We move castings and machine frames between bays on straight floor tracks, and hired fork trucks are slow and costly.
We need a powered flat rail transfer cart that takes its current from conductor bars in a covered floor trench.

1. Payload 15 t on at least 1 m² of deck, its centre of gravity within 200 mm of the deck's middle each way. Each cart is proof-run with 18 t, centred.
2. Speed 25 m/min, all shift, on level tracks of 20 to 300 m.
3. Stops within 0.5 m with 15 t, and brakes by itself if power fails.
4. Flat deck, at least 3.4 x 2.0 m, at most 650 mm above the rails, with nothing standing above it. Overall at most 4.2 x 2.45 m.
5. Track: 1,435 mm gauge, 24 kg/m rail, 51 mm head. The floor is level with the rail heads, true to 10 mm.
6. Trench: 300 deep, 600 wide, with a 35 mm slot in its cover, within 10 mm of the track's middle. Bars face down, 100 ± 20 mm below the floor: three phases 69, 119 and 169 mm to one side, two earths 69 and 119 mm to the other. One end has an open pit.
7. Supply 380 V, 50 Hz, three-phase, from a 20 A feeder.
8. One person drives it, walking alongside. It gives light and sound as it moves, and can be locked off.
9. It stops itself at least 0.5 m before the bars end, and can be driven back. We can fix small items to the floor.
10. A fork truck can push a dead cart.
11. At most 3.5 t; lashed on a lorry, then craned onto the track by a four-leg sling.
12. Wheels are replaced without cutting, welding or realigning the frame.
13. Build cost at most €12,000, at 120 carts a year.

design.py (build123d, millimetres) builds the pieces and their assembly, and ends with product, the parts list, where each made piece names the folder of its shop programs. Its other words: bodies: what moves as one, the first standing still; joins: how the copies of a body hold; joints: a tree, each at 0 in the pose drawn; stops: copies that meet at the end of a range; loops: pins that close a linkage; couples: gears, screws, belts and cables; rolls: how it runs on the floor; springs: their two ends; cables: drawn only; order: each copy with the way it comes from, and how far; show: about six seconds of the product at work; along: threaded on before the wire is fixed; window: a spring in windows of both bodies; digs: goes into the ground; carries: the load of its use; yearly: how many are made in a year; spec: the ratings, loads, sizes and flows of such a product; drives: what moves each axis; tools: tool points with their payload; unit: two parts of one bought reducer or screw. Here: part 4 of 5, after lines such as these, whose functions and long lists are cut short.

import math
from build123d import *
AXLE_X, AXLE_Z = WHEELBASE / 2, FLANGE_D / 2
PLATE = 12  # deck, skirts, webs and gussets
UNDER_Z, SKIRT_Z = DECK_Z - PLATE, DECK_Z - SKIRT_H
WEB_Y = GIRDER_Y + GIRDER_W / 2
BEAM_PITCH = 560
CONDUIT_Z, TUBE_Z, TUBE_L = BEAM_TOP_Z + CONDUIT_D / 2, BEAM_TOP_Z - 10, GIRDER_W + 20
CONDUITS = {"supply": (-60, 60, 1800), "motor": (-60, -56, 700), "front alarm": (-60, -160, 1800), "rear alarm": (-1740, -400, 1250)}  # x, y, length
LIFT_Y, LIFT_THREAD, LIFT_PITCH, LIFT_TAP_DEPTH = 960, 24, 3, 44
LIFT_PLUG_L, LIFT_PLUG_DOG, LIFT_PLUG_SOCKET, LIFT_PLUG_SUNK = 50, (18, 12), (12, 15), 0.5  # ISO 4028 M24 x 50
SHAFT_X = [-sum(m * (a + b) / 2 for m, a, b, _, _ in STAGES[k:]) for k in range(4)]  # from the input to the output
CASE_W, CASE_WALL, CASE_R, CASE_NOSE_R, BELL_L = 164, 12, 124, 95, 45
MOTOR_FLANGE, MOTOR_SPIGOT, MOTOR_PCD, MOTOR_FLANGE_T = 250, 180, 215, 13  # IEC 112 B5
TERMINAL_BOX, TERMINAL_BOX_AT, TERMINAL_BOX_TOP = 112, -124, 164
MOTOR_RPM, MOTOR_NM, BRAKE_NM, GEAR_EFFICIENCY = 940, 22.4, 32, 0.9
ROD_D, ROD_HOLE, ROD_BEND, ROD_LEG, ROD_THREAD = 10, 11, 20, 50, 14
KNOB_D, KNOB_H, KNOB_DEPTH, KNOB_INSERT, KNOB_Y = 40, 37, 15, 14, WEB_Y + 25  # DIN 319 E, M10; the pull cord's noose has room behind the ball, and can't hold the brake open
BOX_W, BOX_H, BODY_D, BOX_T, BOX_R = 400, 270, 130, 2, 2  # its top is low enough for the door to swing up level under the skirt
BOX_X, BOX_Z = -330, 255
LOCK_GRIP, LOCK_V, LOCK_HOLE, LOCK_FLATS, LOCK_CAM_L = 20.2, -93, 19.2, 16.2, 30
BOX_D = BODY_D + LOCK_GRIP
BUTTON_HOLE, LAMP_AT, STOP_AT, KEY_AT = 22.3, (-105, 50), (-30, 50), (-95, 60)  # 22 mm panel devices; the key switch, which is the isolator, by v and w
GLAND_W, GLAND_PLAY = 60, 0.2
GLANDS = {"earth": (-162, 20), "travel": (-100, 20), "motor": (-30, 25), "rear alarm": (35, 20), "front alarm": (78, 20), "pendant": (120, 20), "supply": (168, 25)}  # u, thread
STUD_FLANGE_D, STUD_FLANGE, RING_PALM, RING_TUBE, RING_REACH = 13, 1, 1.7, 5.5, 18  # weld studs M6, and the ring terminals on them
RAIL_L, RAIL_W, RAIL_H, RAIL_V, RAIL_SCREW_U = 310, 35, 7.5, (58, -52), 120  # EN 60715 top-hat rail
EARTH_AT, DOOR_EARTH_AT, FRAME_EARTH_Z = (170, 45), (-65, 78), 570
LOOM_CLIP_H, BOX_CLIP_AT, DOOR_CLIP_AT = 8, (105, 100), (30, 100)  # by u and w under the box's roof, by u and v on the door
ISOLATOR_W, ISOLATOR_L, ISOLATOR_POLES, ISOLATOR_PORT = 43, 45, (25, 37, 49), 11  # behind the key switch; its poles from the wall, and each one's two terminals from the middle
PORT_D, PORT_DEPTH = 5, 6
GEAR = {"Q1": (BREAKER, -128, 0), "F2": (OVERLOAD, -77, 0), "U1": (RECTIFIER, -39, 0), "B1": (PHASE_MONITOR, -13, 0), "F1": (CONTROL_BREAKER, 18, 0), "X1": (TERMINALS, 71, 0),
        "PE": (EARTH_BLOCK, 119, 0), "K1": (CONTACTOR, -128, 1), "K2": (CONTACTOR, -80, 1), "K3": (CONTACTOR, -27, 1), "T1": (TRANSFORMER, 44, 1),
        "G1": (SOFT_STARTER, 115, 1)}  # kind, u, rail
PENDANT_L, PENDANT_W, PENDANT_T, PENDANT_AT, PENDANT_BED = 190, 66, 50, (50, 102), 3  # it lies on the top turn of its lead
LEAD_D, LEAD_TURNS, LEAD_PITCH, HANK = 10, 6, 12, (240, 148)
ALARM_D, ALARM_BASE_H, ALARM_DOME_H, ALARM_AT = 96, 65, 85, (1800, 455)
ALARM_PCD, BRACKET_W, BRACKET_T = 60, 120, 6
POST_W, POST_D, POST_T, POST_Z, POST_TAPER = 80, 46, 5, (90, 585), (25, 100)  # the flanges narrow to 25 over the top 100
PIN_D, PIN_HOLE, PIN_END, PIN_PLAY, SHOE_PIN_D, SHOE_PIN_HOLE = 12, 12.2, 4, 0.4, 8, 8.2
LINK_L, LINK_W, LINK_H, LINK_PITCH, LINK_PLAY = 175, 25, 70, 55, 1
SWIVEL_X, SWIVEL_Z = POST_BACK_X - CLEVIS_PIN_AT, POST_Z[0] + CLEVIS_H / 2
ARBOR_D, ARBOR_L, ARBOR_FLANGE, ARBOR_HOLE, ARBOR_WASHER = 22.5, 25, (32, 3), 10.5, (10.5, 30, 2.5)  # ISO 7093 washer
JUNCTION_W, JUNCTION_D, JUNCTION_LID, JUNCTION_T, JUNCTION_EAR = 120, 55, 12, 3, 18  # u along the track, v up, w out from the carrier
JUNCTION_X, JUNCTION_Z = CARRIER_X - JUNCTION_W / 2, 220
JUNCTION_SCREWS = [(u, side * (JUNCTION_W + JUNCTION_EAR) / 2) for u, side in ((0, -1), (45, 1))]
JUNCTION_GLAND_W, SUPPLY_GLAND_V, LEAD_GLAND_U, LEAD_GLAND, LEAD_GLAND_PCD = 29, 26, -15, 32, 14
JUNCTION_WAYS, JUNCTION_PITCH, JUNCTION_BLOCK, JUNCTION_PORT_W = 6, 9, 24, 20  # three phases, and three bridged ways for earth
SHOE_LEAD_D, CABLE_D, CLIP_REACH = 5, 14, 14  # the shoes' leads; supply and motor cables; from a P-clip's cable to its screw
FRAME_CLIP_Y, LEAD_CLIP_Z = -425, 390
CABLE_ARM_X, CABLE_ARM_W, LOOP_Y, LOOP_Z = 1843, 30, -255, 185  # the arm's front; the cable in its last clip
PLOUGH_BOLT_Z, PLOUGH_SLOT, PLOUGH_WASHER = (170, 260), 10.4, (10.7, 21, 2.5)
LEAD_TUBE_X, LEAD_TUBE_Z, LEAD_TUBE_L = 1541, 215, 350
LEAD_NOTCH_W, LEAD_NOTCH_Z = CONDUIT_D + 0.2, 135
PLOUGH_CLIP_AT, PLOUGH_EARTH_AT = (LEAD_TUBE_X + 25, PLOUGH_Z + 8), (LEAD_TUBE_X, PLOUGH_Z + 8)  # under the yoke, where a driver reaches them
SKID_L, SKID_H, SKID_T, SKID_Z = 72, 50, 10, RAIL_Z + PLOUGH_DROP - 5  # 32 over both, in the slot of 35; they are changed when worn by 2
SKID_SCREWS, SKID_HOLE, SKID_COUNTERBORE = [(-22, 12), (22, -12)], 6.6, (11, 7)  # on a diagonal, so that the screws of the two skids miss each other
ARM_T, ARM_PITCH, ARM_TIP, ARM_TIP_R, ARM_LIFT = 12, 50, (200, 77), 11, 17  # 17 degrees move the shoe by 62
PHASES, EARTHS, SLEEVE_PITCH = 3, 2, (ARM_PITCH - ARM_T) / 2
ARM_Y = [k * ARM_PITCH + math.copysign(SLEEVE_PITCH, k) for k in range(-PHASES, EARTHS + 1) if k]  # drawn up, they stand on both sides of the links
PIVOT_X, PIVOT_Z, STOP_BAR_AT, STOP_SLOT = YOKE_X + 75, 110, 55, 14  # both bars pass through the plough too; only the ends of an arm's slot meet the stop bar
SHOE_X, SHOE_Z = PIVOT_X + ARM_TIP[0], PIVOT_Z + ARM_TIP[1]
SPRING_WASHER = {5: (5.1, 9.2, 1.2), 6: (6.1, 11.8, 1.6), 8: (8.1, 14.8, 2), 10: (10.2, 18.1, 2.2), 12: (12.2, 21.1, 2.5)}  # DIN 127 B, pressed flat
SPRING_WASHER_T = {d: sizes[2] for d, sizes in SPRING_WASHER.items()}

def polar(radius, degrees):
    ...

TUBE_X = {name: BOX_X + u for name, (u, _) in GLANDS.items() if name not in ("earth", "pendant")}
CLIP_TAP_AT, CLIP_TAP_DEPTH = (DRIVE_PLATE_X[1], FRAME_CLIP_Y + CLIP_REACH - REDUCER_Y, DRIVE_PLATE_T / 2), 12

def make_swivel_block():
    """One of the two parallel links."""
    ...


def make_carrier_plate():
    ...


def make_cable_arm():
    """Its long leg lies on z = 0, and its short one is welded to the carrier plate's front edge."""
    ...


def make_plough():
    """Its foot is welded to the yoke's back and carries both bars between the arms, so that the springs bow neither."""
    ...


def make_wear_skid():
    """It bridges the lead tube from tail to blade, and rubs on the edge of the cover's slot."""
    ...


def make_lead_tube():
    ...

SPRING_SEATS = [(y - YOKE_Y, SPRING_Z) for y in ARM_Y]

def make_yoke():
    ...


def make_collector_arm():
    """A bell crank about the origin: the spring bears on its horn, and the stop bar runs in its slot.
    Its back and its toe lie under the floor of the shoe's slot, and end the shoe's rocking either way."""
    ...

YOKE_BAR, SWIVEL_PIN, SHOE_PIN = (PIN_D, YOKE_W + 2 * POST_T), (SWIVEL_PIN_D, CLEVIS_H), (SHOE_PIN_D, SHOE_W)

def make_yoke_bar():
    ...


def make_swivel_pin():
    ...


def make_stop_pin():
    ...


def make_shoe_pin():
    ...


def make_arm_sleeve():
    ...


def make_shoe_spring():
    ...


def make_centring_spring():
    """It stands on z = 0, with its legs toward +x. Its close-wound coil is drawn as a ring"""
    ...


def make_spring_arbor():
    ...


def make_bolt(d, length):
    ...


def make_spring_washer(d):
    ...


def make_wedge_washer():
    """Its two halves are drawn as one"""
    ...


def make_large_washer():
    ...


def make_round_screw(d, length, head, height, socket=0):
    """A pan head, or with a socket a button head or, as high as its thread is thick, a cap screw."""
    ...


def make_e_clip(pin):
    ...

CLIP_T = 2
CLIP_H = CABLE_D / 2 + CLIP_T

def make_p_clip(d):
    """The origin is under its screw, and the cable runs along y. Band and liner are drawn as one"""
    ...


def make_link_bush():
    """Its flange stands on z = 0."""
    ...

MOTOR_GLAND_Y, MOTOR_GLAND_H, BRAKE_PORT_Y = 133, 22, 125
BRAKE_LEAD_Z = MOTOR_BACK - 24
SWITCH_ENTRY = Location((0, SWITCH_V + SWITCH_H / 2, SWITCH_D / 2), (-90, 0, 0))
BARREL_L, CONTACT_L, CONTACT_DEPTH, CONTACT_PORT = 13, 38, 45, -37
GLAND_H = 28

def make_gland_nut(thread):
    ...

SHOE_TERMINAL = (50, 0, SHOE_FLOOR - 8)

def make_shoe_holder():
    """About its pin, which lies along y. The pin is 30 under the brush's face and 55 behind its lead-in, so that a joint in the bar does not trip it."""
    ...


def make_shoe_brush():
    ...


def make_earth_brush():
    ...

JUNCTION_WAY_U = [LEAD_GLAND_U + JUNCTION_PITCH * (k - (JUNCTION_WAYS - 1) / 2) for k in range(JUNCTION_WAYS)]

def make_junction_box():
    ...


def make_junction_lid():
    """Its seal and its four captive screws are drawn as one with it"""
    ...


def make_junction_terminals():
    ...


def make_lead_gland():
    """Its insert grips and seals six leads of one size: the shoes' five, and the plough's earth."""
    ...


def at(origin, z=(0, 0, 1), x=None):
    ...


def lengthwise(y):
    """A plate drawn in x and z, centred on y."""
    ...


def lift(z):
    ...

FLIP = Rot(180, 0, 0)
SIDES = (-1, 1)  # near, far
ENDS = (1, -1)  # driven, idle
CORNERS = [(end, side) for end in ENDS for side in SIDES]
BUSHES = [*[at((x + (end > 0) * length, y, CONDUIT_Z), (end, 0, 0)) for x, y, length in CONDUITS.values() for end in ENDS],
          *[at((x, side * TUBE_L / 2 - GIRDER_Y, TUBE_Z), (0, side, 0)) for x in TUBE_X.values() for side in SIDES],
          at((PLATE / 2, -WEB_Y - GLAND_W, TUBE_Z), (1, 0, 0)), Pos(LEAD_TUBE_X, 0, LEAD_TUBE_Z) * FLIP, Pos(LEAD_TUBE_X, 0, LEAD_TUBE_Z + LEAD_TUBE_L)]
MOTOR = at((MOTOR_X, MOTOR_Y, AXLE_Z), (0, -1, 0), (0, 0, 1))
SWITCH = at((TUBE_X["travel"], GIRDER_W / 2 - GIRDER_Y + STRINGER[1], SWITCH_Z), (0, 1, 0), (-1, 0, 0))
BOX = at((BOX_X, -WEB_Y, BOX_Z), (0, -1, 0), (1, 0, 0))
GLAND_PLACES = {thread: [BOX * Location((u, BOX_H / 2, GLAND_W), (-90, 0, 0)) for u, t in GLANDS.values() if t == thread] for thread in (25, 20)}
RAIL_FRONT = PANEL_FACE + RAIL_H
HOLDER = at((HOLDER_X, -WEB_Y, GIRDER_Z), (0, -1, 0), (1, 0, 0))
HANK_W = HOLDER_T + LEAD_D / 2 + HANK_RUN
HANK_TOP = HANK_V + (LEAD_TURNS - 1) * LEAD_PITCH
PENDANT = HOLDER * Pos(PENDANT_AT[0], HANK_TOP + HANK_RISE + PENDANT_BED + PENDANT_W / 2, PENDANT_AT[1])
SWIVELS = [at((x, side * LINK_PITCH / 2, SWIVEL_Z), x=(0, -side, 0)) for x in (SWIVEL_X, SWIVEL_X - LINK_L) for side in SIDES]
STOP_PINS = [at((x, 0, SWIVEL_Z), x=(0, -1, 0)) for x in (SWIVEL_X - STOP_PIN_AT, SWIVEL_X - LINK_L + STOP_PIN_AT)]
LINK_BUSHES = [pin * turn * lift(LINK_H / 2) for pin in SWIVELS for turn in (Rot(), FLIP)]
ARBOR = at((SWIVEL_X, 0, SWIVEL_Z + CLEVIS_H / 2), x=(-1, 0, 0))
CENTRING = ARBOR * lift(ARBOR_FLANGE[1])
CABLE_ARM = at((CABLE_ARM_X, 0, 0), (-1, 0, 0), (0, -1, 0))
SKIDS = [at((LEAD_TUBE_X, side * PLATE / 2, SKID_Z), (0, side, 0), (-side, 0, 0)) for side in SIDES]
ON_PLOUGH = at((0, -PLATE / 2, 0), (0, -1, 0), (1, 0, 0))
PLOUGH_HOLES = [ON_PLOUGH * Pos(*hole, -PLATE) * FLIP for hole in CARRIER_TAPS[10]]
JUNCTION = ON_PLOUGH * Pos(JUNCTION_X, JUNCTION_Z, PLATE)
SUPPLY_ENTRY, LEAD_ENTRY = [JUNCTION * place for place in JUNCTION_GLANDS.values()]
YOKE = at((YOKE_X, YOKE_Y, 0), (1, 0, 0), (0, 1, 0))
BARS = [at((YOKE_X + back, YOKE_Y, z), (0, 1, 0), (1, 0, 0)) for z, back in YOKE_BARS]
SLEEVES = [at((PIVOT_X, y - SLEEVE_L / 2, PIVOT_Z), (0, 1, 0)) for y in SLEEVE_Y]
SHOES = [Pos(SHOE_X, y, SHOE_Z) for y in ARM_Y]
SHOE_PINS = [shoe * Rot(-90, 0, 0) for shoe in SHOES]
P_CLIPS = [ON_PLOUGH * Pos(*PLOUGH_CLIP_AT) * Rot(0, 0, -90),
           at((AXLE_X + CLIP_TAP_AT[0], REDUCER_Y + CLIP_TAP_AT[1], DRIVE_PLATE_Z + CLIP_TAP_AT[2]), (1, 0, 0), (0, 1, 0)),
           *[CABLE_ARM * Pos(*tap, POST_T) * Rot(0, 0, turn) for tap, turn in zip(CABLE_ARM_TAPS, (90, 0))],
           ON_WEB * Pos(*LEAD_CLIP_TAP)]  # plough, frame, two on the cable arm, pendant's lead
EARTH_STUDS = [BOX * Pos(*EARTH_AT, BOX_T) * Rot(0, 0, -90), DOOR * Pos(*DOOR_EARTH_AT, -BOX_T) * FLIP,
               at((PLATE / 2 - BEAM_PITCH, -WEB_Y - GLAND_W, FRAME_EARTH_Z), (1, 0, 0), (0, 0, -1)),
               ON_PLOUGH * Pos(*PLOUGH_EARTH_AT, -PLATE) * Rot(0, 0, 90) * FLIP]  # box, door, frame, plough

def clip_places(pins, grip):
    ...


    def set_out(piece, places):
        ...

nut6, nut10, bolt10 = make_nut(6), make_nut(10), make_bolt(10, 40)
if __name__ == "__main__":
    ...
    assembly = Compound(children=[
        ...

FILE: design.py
        *set_out(make_swivel_block(), [Pos(SWIVEL_X - LINK_L / 2, side * LINK_PITCH / 2, SWIVEL_Z) for side in SIDES]),  # Swivel block
        *set_out(make_link_bush(), LINK_BUSHES),  # Link bush
        *set_out(make_swivel_pin(), SWIVELS),  # Swivel pin
        *set_out(make_stop_pin(), STOP_PINS),  # Stop pin
        CENTRING * make_centring_spring(),  # Centring spring-1
        ARBOR * make_spring_arbor(),  # Spring arbor-1
        ARBOR * lift(ARBOR_L) * make_large_washer(),  # Arbor washer-1
        ARBOR * lift(ARBOR_L + ARBOR_WASHER[2]) * make_bolt(10, 50),  # Arbor bolt-1
        ARBOR * lift(-POST_T) * FLIP * nut10,  # Arbor nut-1
        ON_PLOUGH * make_carrier_plate(),  # Carrier plate-1
        CABLE_ARM * make_cable_arm(),  # Cable arm-1
        lengthwise(0) * make_plough(),  # Plough-1
        *set_out(make_wedge_washer(), PLOUGH_HOLES),  # Plough washer
        *set_out(make_bolt(10, 25), [hole * lift(PLOUGH_WASHER[2]) for hole in PLOUGH_HOLES]),  # Plough bolt
        Pos(LEAD_TUBE_X, 0, LEAD_TUBE_Z) * make_lead_tube(),  # Lead tube-1
        *set_out(make_wear_skid(), SKIDS),  # Wear skid
        *set_out(make_round_screw(6, 12, 10.5, 3.3, 4), [skid * Pos(u, v, SKID_T - SKID_COUNTERBORE[1]) for skid in SKIDS for u, v in SKID_SCREWS]),  # Skid screw
        JUNCTION * make_junction_box(),  # Junction box-1
        JUNCTION * make_junction_terminals(),  # Junction terminals-1
        JUNCTION * lift(JUNCTION_D + JUNCTION_LID) * FLIP * make_junction_lid(),  # Junction lid-1
        LEAD_ENTRY * make_lead_gland(),  # Lead gland-1
        LEAD_ENTRY * lift(-JUNCTION_T) * FLIP * make_gland_nut(LEAD_GLAND),  # Lead gland nut-1

        *set_out(make_spring_washer(5), [JUNCTION * Pos(u, v, JUNCTION_T) for u, v in JUNCTION_SCREWS]),  # Junction washer
        *set_out(make_round_screw(5, 12, 9.5, 3.7), [JUNCTION * Pos(u, v, JUNCTION_T + SPRING_WASHER_T[5]) for u, v in JUNCTION_SCREWS]),  # Junction screw
        YOKE * make_yoke(),  # Yoke-1
        *set_out(make_yoke_bar(), BARS),  # Yoke bar
        *set_out(make_e_clip(PIN_D), [*clip_places([*SWIVELS, *STOP_PINS], SWIVEL_PIN[1]), *clip_places(BARS, YOKE_BAR[1])]),  # Bar clip
        *set_out(make_collector_arm(), [at((PIVOT_X, y + ARM_T / 2, PIVOT_Z), (0, -1, 0), (1, 0, 0)) for y in ARM_Y]),  # Collector arm
        *set_out(make_arm_sleeve(), SLEEVES),  # Arm sleeve
        *set_out(make_round_screw(10, 20, 16, 10, 8), [YOKE * Pos(*seat, POST_T) for seat in SPRING_SEATS]),  # Spring guide
        *set_out(nut10, [YOKE * Pos(*seat) * FLIP for seat in SPRING_SEATS]),  # Guide nut
        *set_out(make_shoe_spring(), [YOKE * Pos(*seat, POST_T) for seat in SPRING_SEATS]),  # Shoe spring
        *set_out(make_shoe_holder(), SHOES[:PHASES]),  # Shoe holder
        *set_out(make_shoe_brush(), SHOES[:PHASES]),  # Shoe brush
        *set_out(make_shoe_holder(), SHOES[PHASES:]),  # Earth holder
        *set_out(make_earth_brush(), SHOES[PHASES:]),  # Earth brush
        *set_out(make_shoe_pin(), SHOE_PINS),  # Shoe pin
        *set_out(make_e_clip(SHOE_PIN_D), clip_places(SHOE_PINS, SHOE_PIN[1])),  # Shoe clip
        *set_out(make_p_clip(CABLE_D), P_CLIPS[:-1]),  # Cable clip
        P_CLIPS[-1] * make_p_clip(LEAD_D),  # Lead clip-1
        *set_out(make_spring_washer(5), [clip * lift(CLIP_T) for clip in P_CLIPS]),  # Clip washer
        *set_out(make_round_screw(5, 10, 9.5, 3.7), [clip * lift(CLIP_T + SPRING_WASHER_T[5]) for clip in P_CLIPS]),  # Clip screw
    ])



def cable(d, finish, *corners, place=Location()):
    """Straight runs between corners (x, y, z, body, radius); left out, the body is the frame and the radius a little over three diameters."""
    corners = [(*c, *("frame", 3.2 * d)[len(c) - 3:]) for c in corners]
    points, bodies, radii = [(place * Pos(*c[:3])).position for c in corners], [c[3] for c in corners], [c[4] for c in corners]
    ways = [(b - a).normalized() for a, b in zip(points, points[1:])]
    through = [(bodies[0], points[0], ways[0])]
    for body, point, radius, before, after in zip(bodies[1:], points[1:], radii[1:], ways, ways[1:]):
        reach = radius * math.tan(math.radians(before.get_angle(after)) / 2)
        through += [(body, point - before * reach, before), (body, point + after * reach, after)] if reach > 0.5 else [(body, point, after)]
    through += [(bodies[-1], points[-1], ways[-1])]
    through = [through[0], *[b for a, b in zip(through, through[1:]) if (b[1] - a[1]).length > 0.01]]  # two bends that meet share a point
    return {"d": d, "finish": finish, "through": [[body, [round(c, 2) for c in point], [round(c, 4) for c in way]] for body, point, way in through]}


def terminal(name, lane):
    """From inside a device's wire entry, as "K1:A2", straight out to the lane at that v."""
    device, port = name.split(":")
    ((_, height, _, _), ports), middle, rail = GEAR[device]
    u, side, w = ports[port]
    return [(middle + u, RAIL_V[rail] + side * (height / 2 - PORT_DEPTH + 1), RAIL_FRONT + w), (middle + u, lane, RAIL_FRONT + w)]


def jumper(kind, start, end, lane, hop=0):
    """Two terminals that face one gutter; a hop lifts the wire over those that it crosses."""
    a, b = terminal(start, lane), terminal(end, lane)
    return cable(*kind, *a, *([((a[1][0] + b[1][0]) / 2, lane, max(a[1][2], b[1][2]) + hop)] if hop else []), *b[::-1], place=BOX)


def link(kind, start, end):
    """Two terminals that face each other across the middle gutter."""
    return cable(*kind, *terminal(start, 13), *terminal(end, -6)[::-1], place=BOX)


def sheath_end(gland, lane):
    """From the end of a cable's sheath, inside its gland, down to the lane at that v."""
    return [(GLANDS[gland][0], v, GLAND_W) for v in (SHEATH_V, lane)]


def core(kind, gland, end):
    return cable(*kind, *sheath_end(gland, SHEATH_V - 10), *terminal(end, 104)[::-1], place=BOX)


def round_rails(kind, start, end, u, w):
    """From one lane to another, by the channel beside the rails at that u and w."""
    return cable(*kind, *start, (u, start[1][1], w), (u, end[1][1], w), *end[::-1], place=BOX)


def to_door(kind, head, tail, a, b):
    """One wire of the loom, a and b off its middle: through the clip under the roof, round a slack loop, and through the clip on the door."""
    (u, w), roof, (door_u, door_v), face = BOX_CLIP_AT, BOX_H / 2 - BOX_T - LOOM_CLIP_H, DOOR_CLIP_AT, BOX_D - BOX_T - LOOM_CLIP_H
    loom = [(u + 25, roof - 22, w, "frame"), (u + 25, roof, w, "frame"), (u - 22, roof, w, "frame"), (u - 22, 45, w + 10, "frame"), (door_u + 20, 45, face - 10, "door"), (door_u + 20, door_v, face, "door")]
    return cable(*kind, *head, *[(x + b, y + b, z + a, body) for x, y, z, body in loom], (tail[0][0], door_v + b, face + a, "door"), *[(*c, "door") for c in tail], place=BOX)


def door_terminal(device, side):
    (u, v), port = device, side * (CONTACT_L / 2 - PORT_DEPTH + 1)
    return [(u + port + side * 16, v, BOX_D + CONTACT_PORT), (u + port, v, BOX_D + CONTACT_PORT)]


def from_box(d, name, *corners):
    """Up out of a gland, and through its tube in the girder."""
    x, y = BOX_X + GLANDS[name][0], -WEB_Y - GLAND_W
    return cable(d, SHEATH, (x, y, BOX_Z + SHEATH_V), (x, y, TUBE_Z), *corners)


def isolator_terminal(pole, side):
    """Up out of the key switch's contacts: side -1 is fed by the supply, side 1 feeds the box."""
    u, w = BOX_W / 2 - ISOLATOR_POLES[pole], KEY_AT[1] + side * ISOLATOR_PORT
    return [(u, KEY_AT[0] + ISOLATOR_W / 2 - PORT_DEPTH + 1, w), (u, KEY_AT[0] + ISOLATOR_W + 10, w)]


def on(body, *points):
    return [(*point, body) for point in points]


def into_junction(way):
    """Through the plough's notch, up the tube, and over in a slack arch: down through one hole of the lead gland, to the top of a terminal."""
    (u, w), (a, b) = polar(LEAD_GLAND_PCD / 2, (180, 120, 240, 60, 300, 0)[way]), polar(SHOE_LEAD_D + 0.1, 360 * (way + 1) / JUNCTION_WAYS)
    x, arch = LEAD_TUBE_X + b, LEAD_TUBE_Z + LEAD_TUBE_L + 24 - b
    hole = [(LEAD_GLAND_U + u, v, JUNCTION_GLAND_W + w) for v in (arch - JUNCTION_Z, JUNCTION_W / 2 + GLAND_H, JUNCTION_W / 2 - 18)]
    port = [(JUNCTION_WAY_U[way], JUNCTION_BLOCK / 2 + v, JUNCTION_PORT_W) for v in (10, 1 - PORT_DEPTH)]
    over, *down = [(JUNCTION * Pos(*point)).position for point in hole + port]
    return [*on("plough", (x, a, LEAD_NOTCH_Z + 45), (x, a, arch), over), *on("carrier", *down)]


def shoe_lead(n, y):
    """Slack under its arm, then with the others through the clip at the plough's foot."""
    x, z, clip_y, clip_z = SHOE_X + SHOE_TERMINAL[0], SHOE_Z + SHOE_TERMINAL[2], -PLATE / 2 - CLIP_H, PLOUGH_CLIP_AT[1] + CLIP_REACH
    a, b = polar(4.3, 360 * n / len(ARM_Y))  # its place in the bundle
    riser = LEAD_TUBE_X + b
    return cable(SHOE_LEAD_D, SHEATH if n <= PHASES else "green-yellow rubber", *on(f"shoe {n}", (x, y, z + 5), (x, y, z - 70)),
                 *on("plough", (PIVOT_X + 130, y, clip_z + b), (PIVOT_X + 50, clip_y + a, clip_z + b), (riser, clip_y + a, clip_z + b), (riser, clip_y + a, LEAD_NOTCH_Z)),
                 *into_junction(n - 1))


SHEATH, SHEATH_V = "black rubber", BOX_H / 2 - 12
POWER, EARTH, CONTROL, RETURN = (3, "brown PVC"), (3, "green-yellow PVC"), (2.2, "red PVC"), (2.2, "blue PVC")
LANE = {name: y for name, (_, y, _) in CONDUITS.items()}
SUPPLY_END = (SUPPLY_ENTRY * lift(-12)).position
FRAME_CLIP = (AXLE_X + CLIP_TAP_AT[0] + CLIP_H, FRAME_CLIP_Y)
ARM_CLIP = (CABLE_ARM_X - POST_T - CLIP_H, LOOP_Y)
LOOP_R = math.dist(FRAME_CLIP, ARM_CLIP) / 2
LOOP = [(*FRAME_CLIP, LOOP_Z - LOOP_R, "frame", LOOP_R), (*ARM_CLIP, LOOP_Z - LOOP_R, "carrier", LOOP_R), *on("carrier", (*ARM_CLIP, SUPPLY_END.Z), (ARM_CLIP[0], SUPPLY_END.Y, SUPPLY_END.Z))]
SWITCH_END = (SWITCH * SWITCH_ENTRY * lift(-14)).position
MOTOR_GLAND = (MOTOR * Pos(TERMINAL_BOX / 2 - MOTOR_GLAND_H + 1, MOTOR_GLAND_Y, TERMINAL_BOX_AT)).position
HANK_END = (HOLDER * Pos(-HANK[0] / 2, HANK_TOP + LEAD_D / 2, HANK_W)).position
PENDANT_TAIL = (PENDANT * Pos(-PENDANT_L / 2, 0)).position
LEAD_Y = -WEB_Y - CLIP_T - LEAD_D / 2
RING_W, RING_IN = STUD_FLANGE + RING_TUBE / 2, RING_REACH - 5  # where a wire lies in its ring terminal
FRAME_EARTH_X = PLATE / 2 - BEAM_PITCH + RING_W

CABLES = [
    *[shoe_lead(n, y) for n, y in enumerate(ARM_Y, 1)],
    cable(SHOE_LEAD_D, "green-yellow rubber", *on("plough", *[(EARTH_STUDS[3] * Pos(reach, 0, RING_W)).position for reach in (RING_REACH, LEAD_NOTCH_Z - PLOUGH_EARTH_AT[1])]),
          *into_junction(JUNCTION_WAYS - 1)),
    *[cable(*kind, *on("carrier", *[(a, SUPPLY_GLAND_V, JUNCTION_GLAND_W) for a in (JUNCTION_W / 2 - 12, 34 - 4 * k)], *[(a, 4 * k - 36, JUNCTION_PORT_W) for a in (34 - 4 * k, u)],
                      (u, PORT_DEPTH - 1 - JUNCTION_BLOCK / 2, JUNCTION_PORT_W)), place=JUNCTION) for k, (kind, u) in enumerate(zip([POWER] * PHASES + [EARTH], JUNCTION_WAY_U))],
    from_box(CABLE_D, "supply", (TUBE_X["supply"], -20, TUBE_Z), (TUBE_X["supply"], LANE["supply"], CONDUIT_Z), (1790, LANE["supply"], CONDUIT_Z), (1790, LANE["supply"], 420),
             (*FRAME_CLIP, 420), *LOOP, (*SUPPLY_END, "carrier")),
    from_box(CABLE_D, "motor", (TUBE_X["motor"], -190, TUBE_Z), (TUBE_X["motor"], LANE["motor"], CONDUIT_Z), (MOTOR_GLAND.X, LANE["motor"], CONDUIT_Z), tuple(MOTOR_GLAND)),
    cable(6, SHEATH, (0, BRAKE_PORT_Y, TERMINAL_BOX_AT - TERMINAL_BOX / 2 + 9), (0, BRAKE_PORT_Y, BRAKE_LEAD_Z + 60), (0, BRAKE_PORT_Y + 12, BRAKE_LEAD_Z), (0, 74, BRAKE_LEAD_Z), place=MOTOR),
    from_box(9, "travel", (SWITCH_END.X, SWITCH_END.Y, TUBE_Z), tuple(SWITCH_END)),
    from_box(7, "front alarm", (TUBE_X["front alarm"], -230, TUBE_Z), (TUBE_X["front alarm"], LANE["front alarm"], CONDUIT_Z), (ALARM_AT[0], LANE["front alarm"], CONDUIT_Z),
             (ALARM_AT[0], 120, CONDUIT_Z), (ALARM_AT[0], 170, TUBE_Z), (*ALARM_AT, TUBE_Z), (*ALARM_AT, SKIRT_Z - 14)),
    from_box(7, "rear alarm", (TUBE_X["rear alarm"], -580, TUBE_Z), (TUBE_X["rear alarm"], LANE["rear alarm"], CONDUIT_Z), (-ALARM_AT[0], LANE["rear alarm"], CONDUIT_Z),
             (-ALARM_AT[0], -ALARM_AT[1], CONDUIT_Z), (-ALARM_AT[0], -ALARM_AT[1], SKIRT_Z - 14)),
    cable(7, "green-yellow rubber", *[(x, -WEB_Y - GLAND_W, z) for x, zs in ((BOX_X + GLANDS["earth"][0], (BOX_Z + SHEATH_V, 450)), (FRAME_EARTH_X, (525, FRAME_EARTH_Z - RING_REACH)))
                                      for z in zs]),
    from_box(LEAD_D, "pendant", (40, -WEB_Y - GLAND_W, TUBE_Z), (HANK_END.X, LEAD_Y, TUBE_Z), (HANK_END.X, LEAD_Y, LEAD_CLIP_Z - 30), tuple(HANK_END)),
    cable(LEAD_D, SHEATH, tuple(PENDANT_TAIL), (HANK_END.X + 18, PENDANT_TAIL.Y, PENDANT_TAIL.Z), (HANK_END.X + 18, PENDANT_TAIL.Y, HANK_END.Z + 32)),

    *[cable(*POWER, *[(GLANDS["supply"][0], v, GLAND_W) for v in (SHEATH_V, 0)], *isolator_terminal(k, -1)[::-1], place=BOX) for k in range(3)],
    *[cable(*POWER, *isolator_terminal(k, 1), *[(u, 116 - 4 * k, 76) for u in (BOX_W / 2 - ISOLATOR_POLES[k], -92)], *terminal(f"Q1:{2 * k + 1}", 116 - 4 * k)[::-1], place=BOX) for k in range(3)],
    *[core(kind, gland, end) for kind, gland, ends in [
        (EARTH, "earth", ["PE:1a"]), (EARTH, "motor", ["PE:2a"]), (EARTH, "supply", ["PE:4a"]), (RETURN, "motor", ["U1:-"]),
        (CONTROL, "rear alarm", ["X1:5a"]), (RETURN, "rear alarm", ["X1:4a"]), (CONTROL, "front alarm", ["X1:6a"]), (RETURN, "front alarm", ["X1:4a"]),
        (CONTROL, "pendant", [f"X1:{n}a" for n in range(7, 12)]), (CONTROL, "travel", [f"X1:{n}a" for n in (10, 5, 11, 6)])] for end in ends],
    *[link(POWER, f"{upper}:{n + 1}", f"{lower}:{n}") for upper, lower in (("Q1", "K1"), ("F2", "K2")) for n in (1, 3, 5)],
    *[jumper(POWER, f"{a}:{2 * k + 2}", f"{b}:{2 * k + 2}", -114 - 5 * k, 8) for a, b in (("K1", "K2"), ("K2", "K3")) for k in range(3)],
    *[jumper(POWER, f"K3:{2 * k + 1}", f"K2:{5 - 2 * k}", -8 + 4 * k) for k in range(3)],
    *[round_rails(POWER, terminal(f"F2:{2 * k + 1}", 102 + 4 * k), terminal(f"G1:{2 * k + 1}", 30 - 4 * k), 141 + 4 * k, 64) for k in range(3)],
    *[round_rails(POWER, terminal(f"G1:{2 * k + 2}", 3 * k - 130), sheath_end("motor", 112 - 4 * k), 158 - 4 * k, 90) for k in range(3)],
    *[jumper(POWER, f"Q1:{2 * k + 2}", f"B1:L{k + 1}", 2 + 4 * k, 30) for k in range(3)],
    *[round_rails(POWER, terminal(f"K1:{4 * k + 1}", 4 * k - 2), terminal(f"F1:{2 * k + 1}", 108 + 4 * k), -162 - 4 * k, 70) for k in range(2)],
    link(POWER, "F1:2", "T1:L1"), link(POWER, "F1:4", "T1:L2"),
    jumper(POWER, "F2:6", "U1:L1", 14), jumper(POWER, "F2:2", "U1:L2", 6, 8),
    link(CONTROL, "U1:+", "K3:13"), jumper(CONTROL, "K3:13", "K2:13", -5, 8), jumper(CONTROL, "K3:14", "K2:14", -110),
    round_rails(CONTROL, terminal("K2:14", -105), sheath_end("motor", 104), -164, 42),
    *[jumper(CONTROL, *ends) for ends in [("X1:3b", "F2:95", 10), ("F2:96", "B1:11", 13), ("B1:14", "X1:9b", 13, 6), ("X1:8b", "K1:13", 6, 8), ("K1:14", "K1:A1", -100),
                                          ("X1:6b", "K3:21", -2, 6), ("K3:22", "K2:A1", -119), ("X1:5b", "K2:21", 2, 6), ("K2:22", "K3:A1", -100)]],
    round_rails(CONTROL, terminal("X1:7b", 12), terminal("K1:A1", -100), -160, 32),
    link(CONTROL, "X1:2b", "T1:36"), link(RETURN, "X1:4b", "T1:0"), jumper(EARTH, "PE:1b", "T1:0", 18),
    *[jumper(RETURN, *ends) for ends in [("K1:A2", "K2:A2", -8), ("K2:A2", "K3:A2", -8, 6), ("K3:A2", "X1:1b", -6), ("X1:4b", "X1:1b", 22, 6)]],
    *[to_door(kind, terminal(start, 92), door_terminal(device, side), *polar(2.8, 45 + 90 * k)) for k, (kind, start, device, side) in enumerate(
        [(RETURN, "X1:1a", LAMP_AT, -1), (CONTROL, "X1:2a", LAMP_AT, 1), (CONTROL, "X1:2a", STOP_AT, -1), (CONTROL, "X1:3a", STOP_AT, 1)])],
    to_door(EARTH, terminal("PE:3a", 92), [(DOOR_EARTH_AT[0] + u, DOOR_EARTH_AT[1], BOX_D - BOX_T - RING_W) for u in (40, RING_IN)], 0, 0),
    cable(*EARTH, *terminal("PE:4b", 20), (EARTH_AT[0], 8, 30), (EARTH_AT[0], 8, BOX_T + RING_W), (EARTH_AT[0], EARTH_AT[1] - RING_IN, BOX_T + RING_W), place=BOX),
]


# ======== The product

def copies(name, *numbers):
    return [f"{name}-{n}" for n in numbers]


def all_of(name, count):
    return copies(name, *range(1, count + 1))


def made(material, finish, *names, **more):
    return {name: {"folder": name.lower().replace(" ", "_"), "material": material, "finish": finish, **more} for name in names}


def bought(name, material, finish, grams, **more):
    return {"bought": name, "material": material, "finish": finish, "grams": grams, **more}


def thread(male, d, pitch, start, end):
    return {"male": male, "d": d, "pitch": pitch, "from": list(start), "to": list(end)}


def put(names, way, travel, **more):
    return {"put": [names] if isinstance(names, str) else list(names), "from": list(way), "travel": travel, **more}


def led(names, *path):
    return {"put": [names] if isinstance(names, str) else list(names), "path": [list(move) for move in path]}


def group(name, *steps):
    return {"group": name, "steps": [{"put": [step]} if isinstance(step, str) else step for step in steps]}


def axis_of(place, sign=1):
    return [round(sign * c, 6) for c in Plane(place).z_dir]


YELLOW, TEAL, BLUE, GREY, BLACK = "#dba400 paint", "#1b7590 paint", "#0d4890 paint", "#7f8886 paint", "#1e1e20 paint"
S235, DC01 = "mild steel S235", "steel DC01"
BEARING = "spherical roller bearing 22216 W33, 80 x 140 x 33"
REDUCER_NAME = "parallel-shaft gear reducer, three stages, 41.4 to 1, 1800 N m, hollow shaft 65, input IEC 112 B5"
MOTOR_NAME = f"brake motor 112M B5, 6 poles, 2.2 kW, 940 rpm, 380 V 5.6 A, spring brake {BRAKE_NM} N m, 170 V, with hand release"
KNOB_NAME = "ball knob with brass insert DIN 319 E40, M10, black"
SWITCH_NAME = "roller-lever limit switch EN 50041, insulated body, IP66, centre neutral, one NC contact for each way of the lever, 240 V 3 A"
STOP_NAME = "emergency stop button 22 mm, twist release, 1 NC, 240 V 3 A"
LAMP_NAME = "signal lamp 22 mm, LED, 36 V, red"
KEY_NAME = "key-operated main switch, 3 poles, 400 V 20 A, isolating, 22 mm mounting, locked at 0 by drawing the key"
REVERSING_NAME = "reversing contactor pair with mechanical interlock, 3 poles, 400 V 18 A, coils 36 V, auxiliary 1 NO and 1 NC each, 0.5 A at 220 V DC"
LOCK_NAME = f"cam lock 19 x 20, bevelled cam {LOCK_CAM_L}"
PENDANT_NAME = "pendant station, start button, 2 interlocked direction buttons and emergency stop, 36 V, with 5 m of lead"
ALARM_NAME = "sound and light alarm 36 V 5 W, red"
SHOE_NAME = "collector shoe 60 A 660 V, copper-graphite brush in an insulated holder"
EARTH_SHOE_NAME = "earth collector shoe 60 A, wide copper-graphite brush in a green holder"
JUNCTION_NAME = "junction box 120 x 120 x 67, IP66, with sealed lid and 6 terminals 500 V 41 A, three of them bridged"
LEAD_GLAND_NAME = f"cable gland M{LEAD_GLAND} x 1.5, nylon, IP68, with insert for 6 x 5 mm"
BONDED_NAME = "bonded seal M8, 8.7 x 14 x 1, nitrile"
BARREL_THREAD = [thread(True, 22, 1.5, (0, 0, -BARREL_L), (0, 0, 0))]

PIECES = {
    **made(S235, YELLOW, "Deck plate", "Side skirt", "Collector end plate", "End plate", "Control web", "Cable web", "Girder web", "Girder sole", "Diaphragm", "Wheel diaphragm",
           "Seat rib", "Outrigger", "Lifting gusset", "Post rib", "Post knee", "Wheel seat", "Key pad", "Stringer", "Cross beam", "Long conduit", "Middle conduit",
           "Short conduit", "Cable tube", "Drive plate", "Alarm bracket", "Switch seat"),
    **made("alloy steel 42CrMo4", "#6e1616 paint", "Wheel"),
    **made("steel C45", "steel", "Driven axle", "Idle axle", "Reducer shaft"),
    **made("steel C45", BLACK, "Cross shaft"),
    **made("steel C45", "blackened steel", "Axle spacer"),
    **made("ductile iron", BLACK, "Bearing housing", "Blind cover", "Open cover"),
    **made(S235, "zinc steel", "Reducer shim", "Door stay", "Release rod"),
    **made("galvanised steel DX51D", "zinc steel", "Pad shim", "Fine shim"),
    **made(DC01, BLACK, "Short guard", "Long guard"),
    **made(S235, "blackened steel", "Clevis", "Swivel block", "Spring arbor", "Carrier plate", "Cable arm", "Plough", "Lead tube", "Yoke"),
    **made("wear steel 450 HB", "blackened steel", "Wear skid"),
    **made(DC01, GREY, "Box body", "Box door"),
    **made(S235, GREY, "Box rim", "Stay lug"),
    **made("galvanised steel DX51D", "zinc steel", "Gear panel"),
    **made(DC01, BLUE, "Holder", "Holder side"),
    **made("aluminium 5052-H32", "aluminium", "Data plate"),
    **made(S235, TEAL, "Collector post", "Ear plate"),
    **made("phenolic laminate", "#4a2618 plastic", "Collector arm"),
    **made("acetal (POM)", "black plastic", "Arm sleeve"),
    **made("stainless steel 303", "stainless steel", "Swivel pin", "Stop pin", "Yoke bar", "Shoe pin"),
    **made("spring steel", "blackened steel", "Shoe spring", "Centring spring"),
    **made(S235, YELLOW, "Lifting boss"),
    "Lifting plug": bought(f"set screw with dog point ISO 4028 M{LIFT_THREAD} x {LIFT_PLUG_L}, zinc steel", "zinc steel", YELLOW, 130,
                           threads=[thread(True, LIFT_THREAD, LIFT_PITCH, (0, 0, 0), (0, 0, LIFT_PLUG_DOG[1] - LIFT_PLUG_L))]),
    **{name: {"bought": size} for name, size in {
        "Cover bolt": "ISO4017 M10x30", "Housing bolt": "ISO4017 M20x90", "Housing washer": "ISO7089 M20", "Housing nut": "ISO7040 M20",
        "Coupling bolt": "ISO4017 M10x40", "Coupling nut": "ISO7040 M10", "Reducer bolt": "ISO4017 M16x75", "Reducer washer": "ISO7089 M16", "Reducer nut": "ISO7040 M16",
        "Motor bolt": "ISO4017 M12x30", "Guard bolt": "ISO4017 M8x16", "Box bolt": "ISO4017 M8x12", "Earth nut": "ISO7040 M6", "Stay washer": "ISO7089 M6",
        "Stay nut": "ISO7040 M6", "Panel nut": "ISO7040 M6", "Rail screw": "ISO7045 M4x10", "Rail nut": "ISO10511 M4", "Holder bolt": "ISO4017 M6x12",
        "Alarm nut": "ISO7040 M5", "Ear bolt": "ISO4017 M10x40", "Post bolt": "ISO4017 M10x45", "Post washer": "ISO7089 M10", "Post nut": "ISO7040 M10",
        "Clevis bolt": "ISO4017 M10x25", "Plough bolt": "ISO4017 M10x25", "Clevis nut": "ISO7040 M10", "Bar clip": "DIN6799 9", "Shoe clip": "DIN6799 6", "Spring guide": "ISO4762 M10x20",
        "Guide nut": "ISO7040 M10", "Clip screw": "ISO7045 M5x10", "Junction screw": "ISO7045 M5x12", "Spacer seal": "ORING 80x3", "Arbor bolt": "ISO4017 M10x50",
        "Arbor nut": "ISO7040 M10", "Skid screw": "ISO7380 M6x12", "Switch screw": "ISO4762 M5x45"}.items()},
    **{f"{use} washer": bought("spring lock washer M{}, DIN 127 B, {} x {} x {}".format(d, *SPRING_WASHER[d]), "zinc steel", "zinc steel", grams)
       for use, d, grams in (("Clip", 5, 0.4), ("Junction", 5, 0.4), ("Switch", 5, 0.4), ("Holder", 6, 0.9), ("Guard", 8, 1.8), ("Cover", 10, 2.6), ("Motor", 12, 4))},
    **{f"{use} stud": bought(f"large-flange weld stud M6 x {length}, flange {STUD_FLANGE_D}, steel 4.8, copper plated", S235, "copper", length / 5,
                             threads=[thread(True, 6, 1, (0, 0, STUD_FLANGE), (0, 0, length))]) for use, length in (("Earth", 12), ("Stay", 16), ("Panel", 25))},
    "Plough washer": bought("wedge-locking washer M10, {} x {} x {}".format(*PLOUGH_WASHER), "zinc steel", "zinc steel", 4.7),
    "Arbor washer": bought("large or penny washer ISO7093 M10, 30 x 2.5, zinc steel", "zinc steel", "zinc steel", 12),
    "Link bush": bought("flanged composite bush 12 x 14 x 12, flange 20", "mild steel strip with sintered bronze and PTFE lining", "tin-plated steel", 4.88),
    "Earth terminal": bought("bare ring terminal 2.5 to 6 mm2, M6", "copper", "tin", 2),
    "Panel spacer": bought("aluminium round spacer M6 x 10, plain, outside 12", "aluminium 6061-T6", "aluminium", 2.2),
    "Bonded seal ring": bought(BONDED_NAME, "zinc steel", "zinc steel", 0.5),
    "Bonded seal lip": bought(BONDED_NAME, "rubber", "black rubber", 0.04),
    "Wheel key": bought("parallel key DIN6885 A 25 x 14 x 100", "steel C45", "bright steel", 260),
    "Coupling key": bought("parallel key DIN6885 A 18 x 11 x 56", "steel C45", "bright steel", 81),
    "Reducer key": bought("parallel key DIN6885 A 18 x 11 x 160", "steel C45", "bright steel", 242),
    "Bearing outer ring": bought(BEARING, "bearing steel 100Cr6", "steel", 750),
    "Bearing inner ring": bought(BEARING, "bearing steel 100Cr6", "steel", 1350),
    "Axle circlip": bought("shaft circlip DIN 471 80 x 2.5, groove 76.5 x 2.65", "spring steel", "blackened steel", 28, flexible=True),
    "Housing seal": bought("rotary shaft seal 100 x 120 x 12, type A, nbr", "rubber", "black rubber", 91),
    "Cover seal": bought("rotary shaft seal 70 x 90 x 10, type A, nbr", "rubber", "black rubber", 55),
    "Grease nipple": bought("cone-headed grease nipple M10 x 1", "zinc steel", "zinc steel", 6, threads=[thread(True, 10, 1, (0, 0, -5.5), (0, 0, 0))]),
    "Coupling half": bought("crowned gear coupling, 1800 N m, bore 60", "steel C45", "blackened steel", 4200),
    "Rigid half": bought("rigid half for a crowned gear coupling, 1800 N m, bore 60", "steel C45", "blackened steel", 3300),
    "Reducer case": bought(REDUCER_NAME, "cast iron", "#30383c paint", 56000,
                           threads=[thread(False, 12, 1.75, (SHAFT_X[0] + x, y, -CASE_W / 2 - BELL_L), (SHAFT_X[0] + x, y, 16 - CASE_W / 2 - BELL_L))
                                    for x, y in [polar(MOTOR_PCD / 2, 45 + 90 * k) for k in range(4)]]),
    "Reducer input": bought(REDUCER_NAME, "case-hardening steel 16MnCr5", "steel", 1500),
    "Reducer second shaft": bought(REDUCER_NAME, "case-hardening steel 16MnCr5", "steel", 4000),
    "Reducer third shaft": bought(REDUCER_NAME, "case-hardening steel 16MnCr5", "steel", 9000),
    "Reducer output": bought(REDUCER_NAME, "case-hardening steel 16MnCr5", "steel", 17000),
    "Motor frame": bought(MOTOR_NAME, "cast iron", "#30383c paint", 22000),
    "Motor stator": bought(MOTOR_NAME, "electrical steel M400-50A", "copper", 14000),
    "Motor rotor": bought(MOTOR_NAME, "steel C45", "steel", 12500),
    "Motor brake": bought(MOTOR_NAME, S235, "zinc steel", 4500),
    "Motor cowl": bought(MOTOR_NAME, DC01, "#30383c paint", 1600),
    "Release lever": bought(MOTOR_NAME, S235, "zinc steel", 320),
    "Release knob": bought(KNOB_NAME, "phenolic plastic", "polished black plastic", 42.4),
    "Knob insert": bought(KNOB_NAME, "brass", "brass", 11.1, threads=[thread(False, ROD_D, 1.5, (0, 0, 0), (0, 0, KNOB_DEPTH))]),
    "Travel switch": bought(SWITCH_NAME, "PA6-GF30", "dark grey plastic", 190, threads=[thread(False, 20, 1.5, SWITCH_ENTRY.position, (SWITCH_ENTRY * lift(-14)).position)]),
    "Travel lever": bought(SWITCH_NAME, "zinc", "zinc steel", 60),
    "Door seal": bought("self-adhesive soft polyurethane foam seal 6 x 4, under 10 kPa at 30 % squeeze", "foam", "black rubber", 4),
    "Loom clip": bought("self-adhesive wire clip, nylon, for a bundle of 10 mm", "PA6", "white plastic", 1),
    "Conduit bush": bought("barbed push-in end bush for 25 mm conduit, EPDM", "rubber", "black rubber", 2),
    "Hinge fixed leaf": bought("weld-on hinge leaf 60 x 13, two knuckles", S235, GREY, 16),
    "Hinge door leaf": bought("weld-on hinge leaf 60 x 13, one knuckle", S235, GREY, 12),
    "Hinge pin": bought("knurled hinge pin 4 x 60", "stainless steel 304", "stainless steel", 6),
    "Lock barrel": bought(LOCK_NAME, "zinc", "black plastic", 17, threads=[thread(True, 19, 1, (0, 0, 0), (0, 0, 0.2 - LOCK_GRIP))]),
    "Lock plug": bought(LOCK_NAME, "zinc", "blackened steel", 14),
    "Lock cam": bought(LOCK_NAME, S235, "zinc steel", 12),
    "Lock nut": bought(LOCK_NAME, S235, "zinc steel", 3, threads=[thread(False, 19, 1, (0, 0, 0), (0, 0, 3))]),
    "Stop button": bought(STOP_NAME, "PA6", "black plastic", 14, threads=BARREL_THREAD),
    "Stop mushroom": bought(STOP_NAME, "PA6", "red plastic", 12),
    "Stop contacts": bought(STOP_NAME, "PA6", "grey plastic", 17),
    "Pilot lamp": bought(LAMP_NAME, "PA6", "black plastic", 8, threads=BARREL_THREAD),
    "Pilot lens": bought(LAMP_NAME, "PC", "#7a1018 plastic", 4),
    "Pilot terminals": bought(LAMP_NAME, "PA6", "black plastic", 12),
    "Key switch": bought(KEY_NAME, "zinc", "black plastic", 30, threads=BARREL_THREAD),
    "Key plug": bought(KEY_NAME, "zinc", "chrome", 12),
    "Key contacts": bought(KEY_NAME, "PA6", "grey plastic", 90),
    "Panel ring": bought("fixing ring M22 x 1.5", "PA6", "grey plastic", 4, threads=[thread(False, 22, 1.5, (0, 0, -6), (0, 0, 0))]),
    **{name: entry for size, d in (("Large", 25), ("Small", 20)) for name, entry in {
        f"{size} gland": bought(f"cable gland M{d} x 1.5, nylon, IP68", "PA6", "black plastic", d - 6, threads=[thread(True, d, 1.5, (0, 0, 0), (0, 0, -10))]),
        f"{size} gland nut": bought(f"cable gland M{d} x 1.5, nylon, IP68", "PA6", "black plastic", 3, threads=[thread(False, d, 1.5, (0, 0, 0), (0, 0, 6))])}.items()},

    "Mounting rail": bought("top-hat rail 35 x 7.5, EN 60715", DC01, "zinc steel", 105),
    "Main breaker": bought("circuit breaker, 3 poles, 400 V 16 A, curve D", "PA6", "white plastic", 340),
    "Control breaker": bought("circuit breaker, 2 poles, 400 V 2 A", "PA6", "white plastic", 220),
    "Line contactor": bought("contactor, 3 poles, 400 V 18 A, coil 36 V, auxiliary 1 NO and 1 NC", "PA6", "dark grey plastic", 350),
    "Reversing contactor": bought(REVERSING_NAME, "PA6", "dark grey plastic", 350),
    "Reversing interlock": bought(REVERSING_NAME, "PA6", "white plastic", 25),
    "Soft starter": bought("soft starter with bypass, 400 V 12 A, 45 x 125 x 106, starts when fed, set to 45 % and 5 s", "PA6", "grey plastic", 480),
    "Phase monitor": bought("phase sequence, failure and asymmetry relay, 3 x 380 V, 1 NO", "PA6", "grey plastic", 90),
    "Overload relay": bought("thermal overload relay, 400 V, 4 to 6 A", "PA6", "grey plastic", 170),
    "Brake rectifier": bought("brake rectifier, 380 V AC to 170 V DC, 1 A, with varistor for switching on the DC side", "PA6", "black plastic", 60),
    "Control transformer": bought("control transformer 380 V to 36 V, 100 VA, with fuse", "electrical steel M400-50A", "#44506a paint", 2000),
    "Terminal row": bought("rail terminal blocks, 11 ways, 500 V 32 A", "PA6", "beige plastic", 135),
    "Rail end stop": bought("snap-on end stop for top-hat rail 35, with steel claw", "PA6", "grey plastic", 5),
    "Earth block": bought("rail earth terminal blocks, 4 ways", "PA6", "green plastic", 52),
    "Pendant": bought(PENDANT_NAME, "ABS", "#f04a10 plastic", 330),
    "Pendant key": bought(PENDANT_NAME, "rubber", "black rubber", 8),
    "Pendant stop": bought(PENDANT_NAME, "PA6", "red plastic", 14),
    "Pendant lead": bought(PENDANT_NAME, "rubber", "black rubber", 650),
    "Drive rivet": bought("round-head drive rivet 3 x 8, knurled", S235, "zinc steel", 0.6),
    "Alarm base": bought(ALARM_NAME, "ABS", "light grey plastic", 300,
                         threads=[thread(True, 5, 0.8, (*polar(ALARM_PCD / 2, a), 0), (*polar(ALARM_PCD / 2, a), 15)) for a in (0, 120, 240)]),
    "Alarm dome": bought(ALARM_NAME, "PC", "#a0101c plastic", 60),
    "Shoe holder": bought(SHOE_NAME, "PA6-GF30", "#3a1a18 plastic", 40),
    "Shoe brush": bought(SHOE_NAME, "copper-graphite", "#3c3430 plastic", 90),
    "Earth holder": bought(EARTH_SHOE_NAME, "PA6-GF30", "#3f7a2a plastic", 40),
    "Earth brush": bought(EARTH_SHOE_NAME, "copper-graphite", "#3c3430 plastic", 130),
    "Junction box": bought(JUNCTION_NAME, "PC", "black plastic", 160),
    "Junction lid": bought(JUNCTION_NAME, "PC", "black plastic", 75),
    "Junction terminals": bought(JUNCTION_NAME, "PA6", "beige plastic", 60),
    "Lead gland": bought(LEAD_GLAND_NAME, "PA6", "black plastic", 36, threads=[thread(True, LEAD_GLAND, 1.5, (0, 0, 0), (0, 0, -10))]),
    "Lead gland nut": bought(LEAD_GLAND_NAME, "PA6", "black plastic", 5, threads=[thread(False, LEAD_GLAND, 1.5, (0, 0, 0), (0, 0, 6))]),
    "Cable clip": bought("cushioned steel cable clip for 14 mm, M5", "zinc steel", "zinc steel", 8),
    "Lead clip": bought("cushioned steel cable clip for 10 mm, M5", "zinc steel", "zinc steel", 6.5),
}

AXLE_OF = ["Driven axle-1", "Driven axle-2", "Idle axle-1", "Idle axle-2"]
COVER_OF = ["Open cover-1", "Blind cover-1", "Open cover-2", *copies("Blind cover", 2, 3, 4, 5, 6)]
HALVES = [*copies("Coupling half", 1, 2, 3), *all_of("Rigid half", 2), "Coupling half-4"]  # from near to far
WEBS_OF = {-1: ["Cable web-1", "Control web-1"], 1: all_of("Girder web", 2)}  # inner, outer
CABLE_TUBES = all_of("Cable tube", len(TUBE_X))
TUBES = ["Long conduit-2", "Short conduit-1", "Long conduit-1", "Middle conduit-1", *CABLE_TUBES]
*TUBE_BUSHES, OUTRIGGER_BUSH, LOW_BUSH, HIGH_BUSH = all_of("Conduit bush", len(BUSHES))  # the last two are the lead tube's
BOX_GLANDS = len(GLAND_PLACES[20])  # the small ones; one more is the travel switch's
BUSHES_OF = {1: copies("Link bush", 1, 5, 2, 6), 2: copies("Link bush", 3, 7, 4, 8)}  # by the link: the upper two, and the lower
END_PLATE_OF = {1: "Collector end plate-1", -1: "End plate-1"}
RAIL_GEAR = [["Main breaker-1", "Overload relay-1", "Brake rectifier-1", "Phase monitor-1", "Control breaker-1", "Terminal row-1", "Earth block-1"],
             ["Line contactor-1", *all_of("Reversing contactor", 2), "Reversing interlock-1", "Control transformer-1"]]


def turning_with_wheel(n):
    pair = (2 * n - 1, 2 * n)
    return [f"Wheel-{n}", AXLE_OF[n - 1], f"Wheel key-{n}", f"Axle spacer-{n}", f"Spacer seal-{n}", *copies("Bearing inner ring", *pair), *copies("Axle circlip", *pair)]


def earthing(n):
    return [f"Earth {part}-{n}" for part in ("stud", "terminal", "nut")]


def clipping(n):
    return [f"Cable clip-{n}", f"Clip washer-{n}", f"Clip screw-{n}"]


ARMS = range(1, len(ARM_Y) + 1)
SHOE_OF = [[f"{kind} holder-{n}", f"{kind} brush-{n}"] for kind, count in (("Shoe", PHASES), ("Earth", EARTHS)) for n in range(1, count + 1)]
RIDING = {**{f"arm {n}": [f"Collector arm-{n}"] for n in ARMS}, **{f"shoe {n}": [*SHOE_OF[n - 1], f"Shoe pin-{n}", *copies("Shoe clip", 2 * n - 1, 2 * n)] for n in ARMS}}
PLOUGH = ["Plough-1", "Lead tube-1", LOW_BUSH, HIGH_BUSH, *clipping(1), *earthing(4), "Yoke-1", *all_of("Yoke bar", 2), *all_of("Wear skid", 2), *all_of("Skid screw", 4),
          *copies("Bar clip", 13, 14, 15, 16), *all_of("Arm sleeve", len(SLEEVES)), *[f"{part}-{n}" for part in ("Spring guide", "Guide nut", "Shoe spring") for n in ARMS]]
CARRIER = ["Carrier plate-1", "Clevis-2", *copies("Swivel pin", 3, 4), "Stop pin-2", *copies("Bar clip", 5, 6, 7, 8, 11, 12), *all_of("Plough washer", 2), *all_of("Plough bolt", 2),
           "Junction box-1", "Junction lid-1", "Junction terminals-1", *all_of("Junction washer", 2), *all_of("Junction screw", 2),
           "Lead gland-1", "Lead gland nut-1", "Large gland-3", "Large gland nut-3", "Cable arm-1", *clipping(3), *clipping(4)]

BODIES = {
    "frame": [],
    "drive axle": [*turning_with_wheel(1), *turning_with_wheel(2), "Reducer shaft-1", "Cross shaft-1", "Reducer key-1", "Reducer output-1",
                   *all_of("Coupling key", 6), *HALVES, *all_of("Coupling bolt", 18), *all_of("Coupling nut", 18)],
    "near idle wheel": turning_with_wheel(3),
    "far idle wheel": turning_with_wheel(4),
    "third shaft": ["Reducer third shaft-1"],
    "second shaft": ["Reducer second shaft-1"],
    "motor": ["Motor rotor-1", "Reducer input-1"],
    "brake release": ["Release lever-1"],
    "release rod": ["Release rod-1", "Release knob-1", "Knob insert-1"],
    "travel lever": ["Travel lever-1"],
    "door": ["Box door-1", "Loom clip-2", *all_of("Hinge door leaf", 2), "Lock barrel-1", "Lock nut-1", "Stop button-1", "Stop contacts-1", "Pilot lamp-1", "Pilot lens-1",
             "Pilot terminals-1", *all_of("Panel ring", 2), "Box rim-2", *earthing(2), "Stay lug-1", "Stay stud-1", "Stay washer-1", "Stay nut-1"],
    "stay": ["Door stay-1"],
    "key switch": ["Key plug-1"],
    "lock": ["Lock plug-1", "Lock cam-1"],
    "stop button": ["Stop mushroom-1"],
    "near link": ["Swivel block-1", *BUSHES_OF[1]],
    "far link": ["Swivel block-2", *BUSHES_OF[2]],
    "carrier": CARRIER,
    "plough": PLOUGH,
    **RIDING,
}


def joined(kind, name, *others):
    return [[name, other, kind] for other in others]


def frame_welds():
    """MAG fillet welds."""
    deck = "Deck plate-1"
    welds = joined("weld", deck, *all_of("Stringer", 2), *WEBS_OF[-1], *WEBS_OF[1], *all_of("Side skirt", 2), *END_PLATE_OF.values(), *all_of("Diaphragm", 10), *all_of("Outrigger", 10))
    for k, side in enumerate(SIDES):
        inner, outer = WEBS_OF[side]
        sole, skirt = f"Girder sole-{k + 1}", f"Side skirt-{k + 1}"
        welds += joined("weld", sole, inner, outer) + joined("weld", skirt, *END_PLATE_OF.values())
        for n in range(5 * k + 1, 5 * k + 6):
            welds += joined("weld", f"Diaphragm-{n}", inner, outer) + joined("weld", f"Outrigger-{n}", outer, skirt)
    for n, (end, side) in enumerate(CORNERS, 1):
        inner, outer = WEBS_OF[side]
        seat, sole = f"Wheel seat-{n}", f"Girder sole-{SIDES.index(side) + 1}"
        welds += joined("weld", seat, inner, outer, sole, END_PLATE_OF[end], *copies("Key pad", *range(4 * n - 3, 4 * n + 1)))
        welds += joined("weld", f"Lifting gusset-{n}", deck, outer, sole, f"Side skirt-{SIDES.index(side) + 1}") + joined("weld", f"Post rib-{n}", outer, seat, f"Lifting gusset-{n}")
        welds += joined("weld", f"Lifting boss-{n}", deck, f"Lifting gusset-{n}")
        welds += joined("weld", f"Wheel diaphragm-{n}", inner, outer)
        for rib, web in zip(copies("Seat rib", 2 * n - 1, 2 * n), (inner, outer)[::side]):
            welds += joined("weld", rib, web, seat, *(["Drive plate-1"] if end > 0 and web == inner else []))
        welds += joined("weld", END_PLATE_OF[end], inner, outer) + [weld for knee in copies("Post knee", 2 * n - 1, 2 * n) for weld in joined("weld", knee, sole, seat)]
    for beam in all_of("Cross beam", 7):
        welds += joined("weld", beam, *all_of("Stringer", 2), WEBS_OF[-1][0], WEBS_OF[1][0])
    for sleeve in CABLE_TUBES:
        welds += joined("weld", sleeve, *WEBS_OF[-1])
    for conduit, beams in (("Long conduit-1", (4, 7)), ("Long conduit-2", (4, 7)), ("Middle conduit-1", (1, 3)), ("Short conduit-1", (4, 5)), ("Drive plate-1", (6, 7))):
        welds += joined("weld", conduit, *copies("Cross beam", *beams))
    return welds + joined("weld", WEBS_OF[-1][0], "Switch seat-1") + [[f"Alarm bracket-{n}", END_PLATE_OF[end], "weld"] for n, end in enumerate(ENDS, 1)]


JOINS = [
    *frame_welds(),
    *[join for n, axle in enumerate(AXLE_OF, 1) for join in joined("press", axle, f"Wheel-{n}", *copies("Bearing inner ring", 2 * n - 1, 2 * n))],
    *[[f"Housing seal-{n}", f"Bearing housing-{n}", "press"] for n in range(1, 9)],
    *[[f"Cover seal-{n}", f"Open cover-{n}", "press"] for n in (1, 2)],
    *[[f"Spacer seal-{n}", f"Axle spacer-{n}", "press"] for n in range(1, 5)],  # an O-ring, 1.2 larger than its groove
    *[[half, shaft_name, "press"] for half, shaft_name in zip(HALVES, [AXLE_OF[0], *["Reducer shaft-1"] * 2, *["Cross shaft-1"] * 2, AXLE_OF[1]])],
    *joined("weld", "Box body-1", "Box rim-1", "Earth stud-1", *all_of("Panel stud", 4), *all_of("Hinge fixed leaf", 2)),  # TIG, and stud welds
    *joined("weld", "Box door-1", "Box rim-2", "Stay lug-1", "Earth stud-2", *all_of("Hinge door leaf", 2)),
    *joined("weld", "Stay lug-1", "Box rim-2", "Stay stud-1"), *joined("weld", "Stay lug-2", "Box rim-1", "Stay stud-2"),
    ["Earth stud-3", "Outrigger-2", "weld"], ["Earth stud-4", "Plough-1", "weld"],
    *[[f"Hinge pin-{n}", f"Hinge fixed leaf-{n}", "press"] for n in (1, 2)],
    ["Door seal-1", "Box rim-1", "glue"], ["Loom clip-1", "Box body-1", "glue"], ["Loom clip-2", "Box door-1", "glue"],
    *[[f"Conduit bush-{2 * k + n}", name, "press"] for k, name in enumerate(TUBES) for n in (1, 2)],
    [OUTRIGGER_BUSH, "Outrigger-3", "press"], *joined("press", "Lead tube-1", LOW_BUSH, HIGH_BUSH),
    *[join for n, bushes in BUSHES_OF.items() for join in joined("press", f"Swivel block-{n}", *bushes)],  # sold oversize, they take their size from the bore
    *[join for n, devices in enumerate(RAIL_GEAR, 1) for join in joined("snap", f"Mounting rail-{n}", *devices)],
    *joined("snap", "Mounting rail-2", "Soft starter-1", *all_of("Rail end stop", 2)),
    *joined("weld", "Holder-1", *all_of("Holder side", 2)),
    ["Pendant lead-1", "Holder-1", "rests"],
    *joined("press", "Control web-1", *all_of("Drive rivet", 8)),
    ["Collector post-1", "Ear plate-1", "weld"], *joined("weld", "Carrier plate-1", "Clevis-2", "Cable arm-1"), *joined("weld", "Plough-1", "Yoke-1", "Lead tube-1"),
]


def hinge(name, on, point, axis=(0, 1, 0), **more):
    return {"name": name, "type": "hinge", "on": on, "moves": name, "at": list(point), "axis": list(axis), **more}
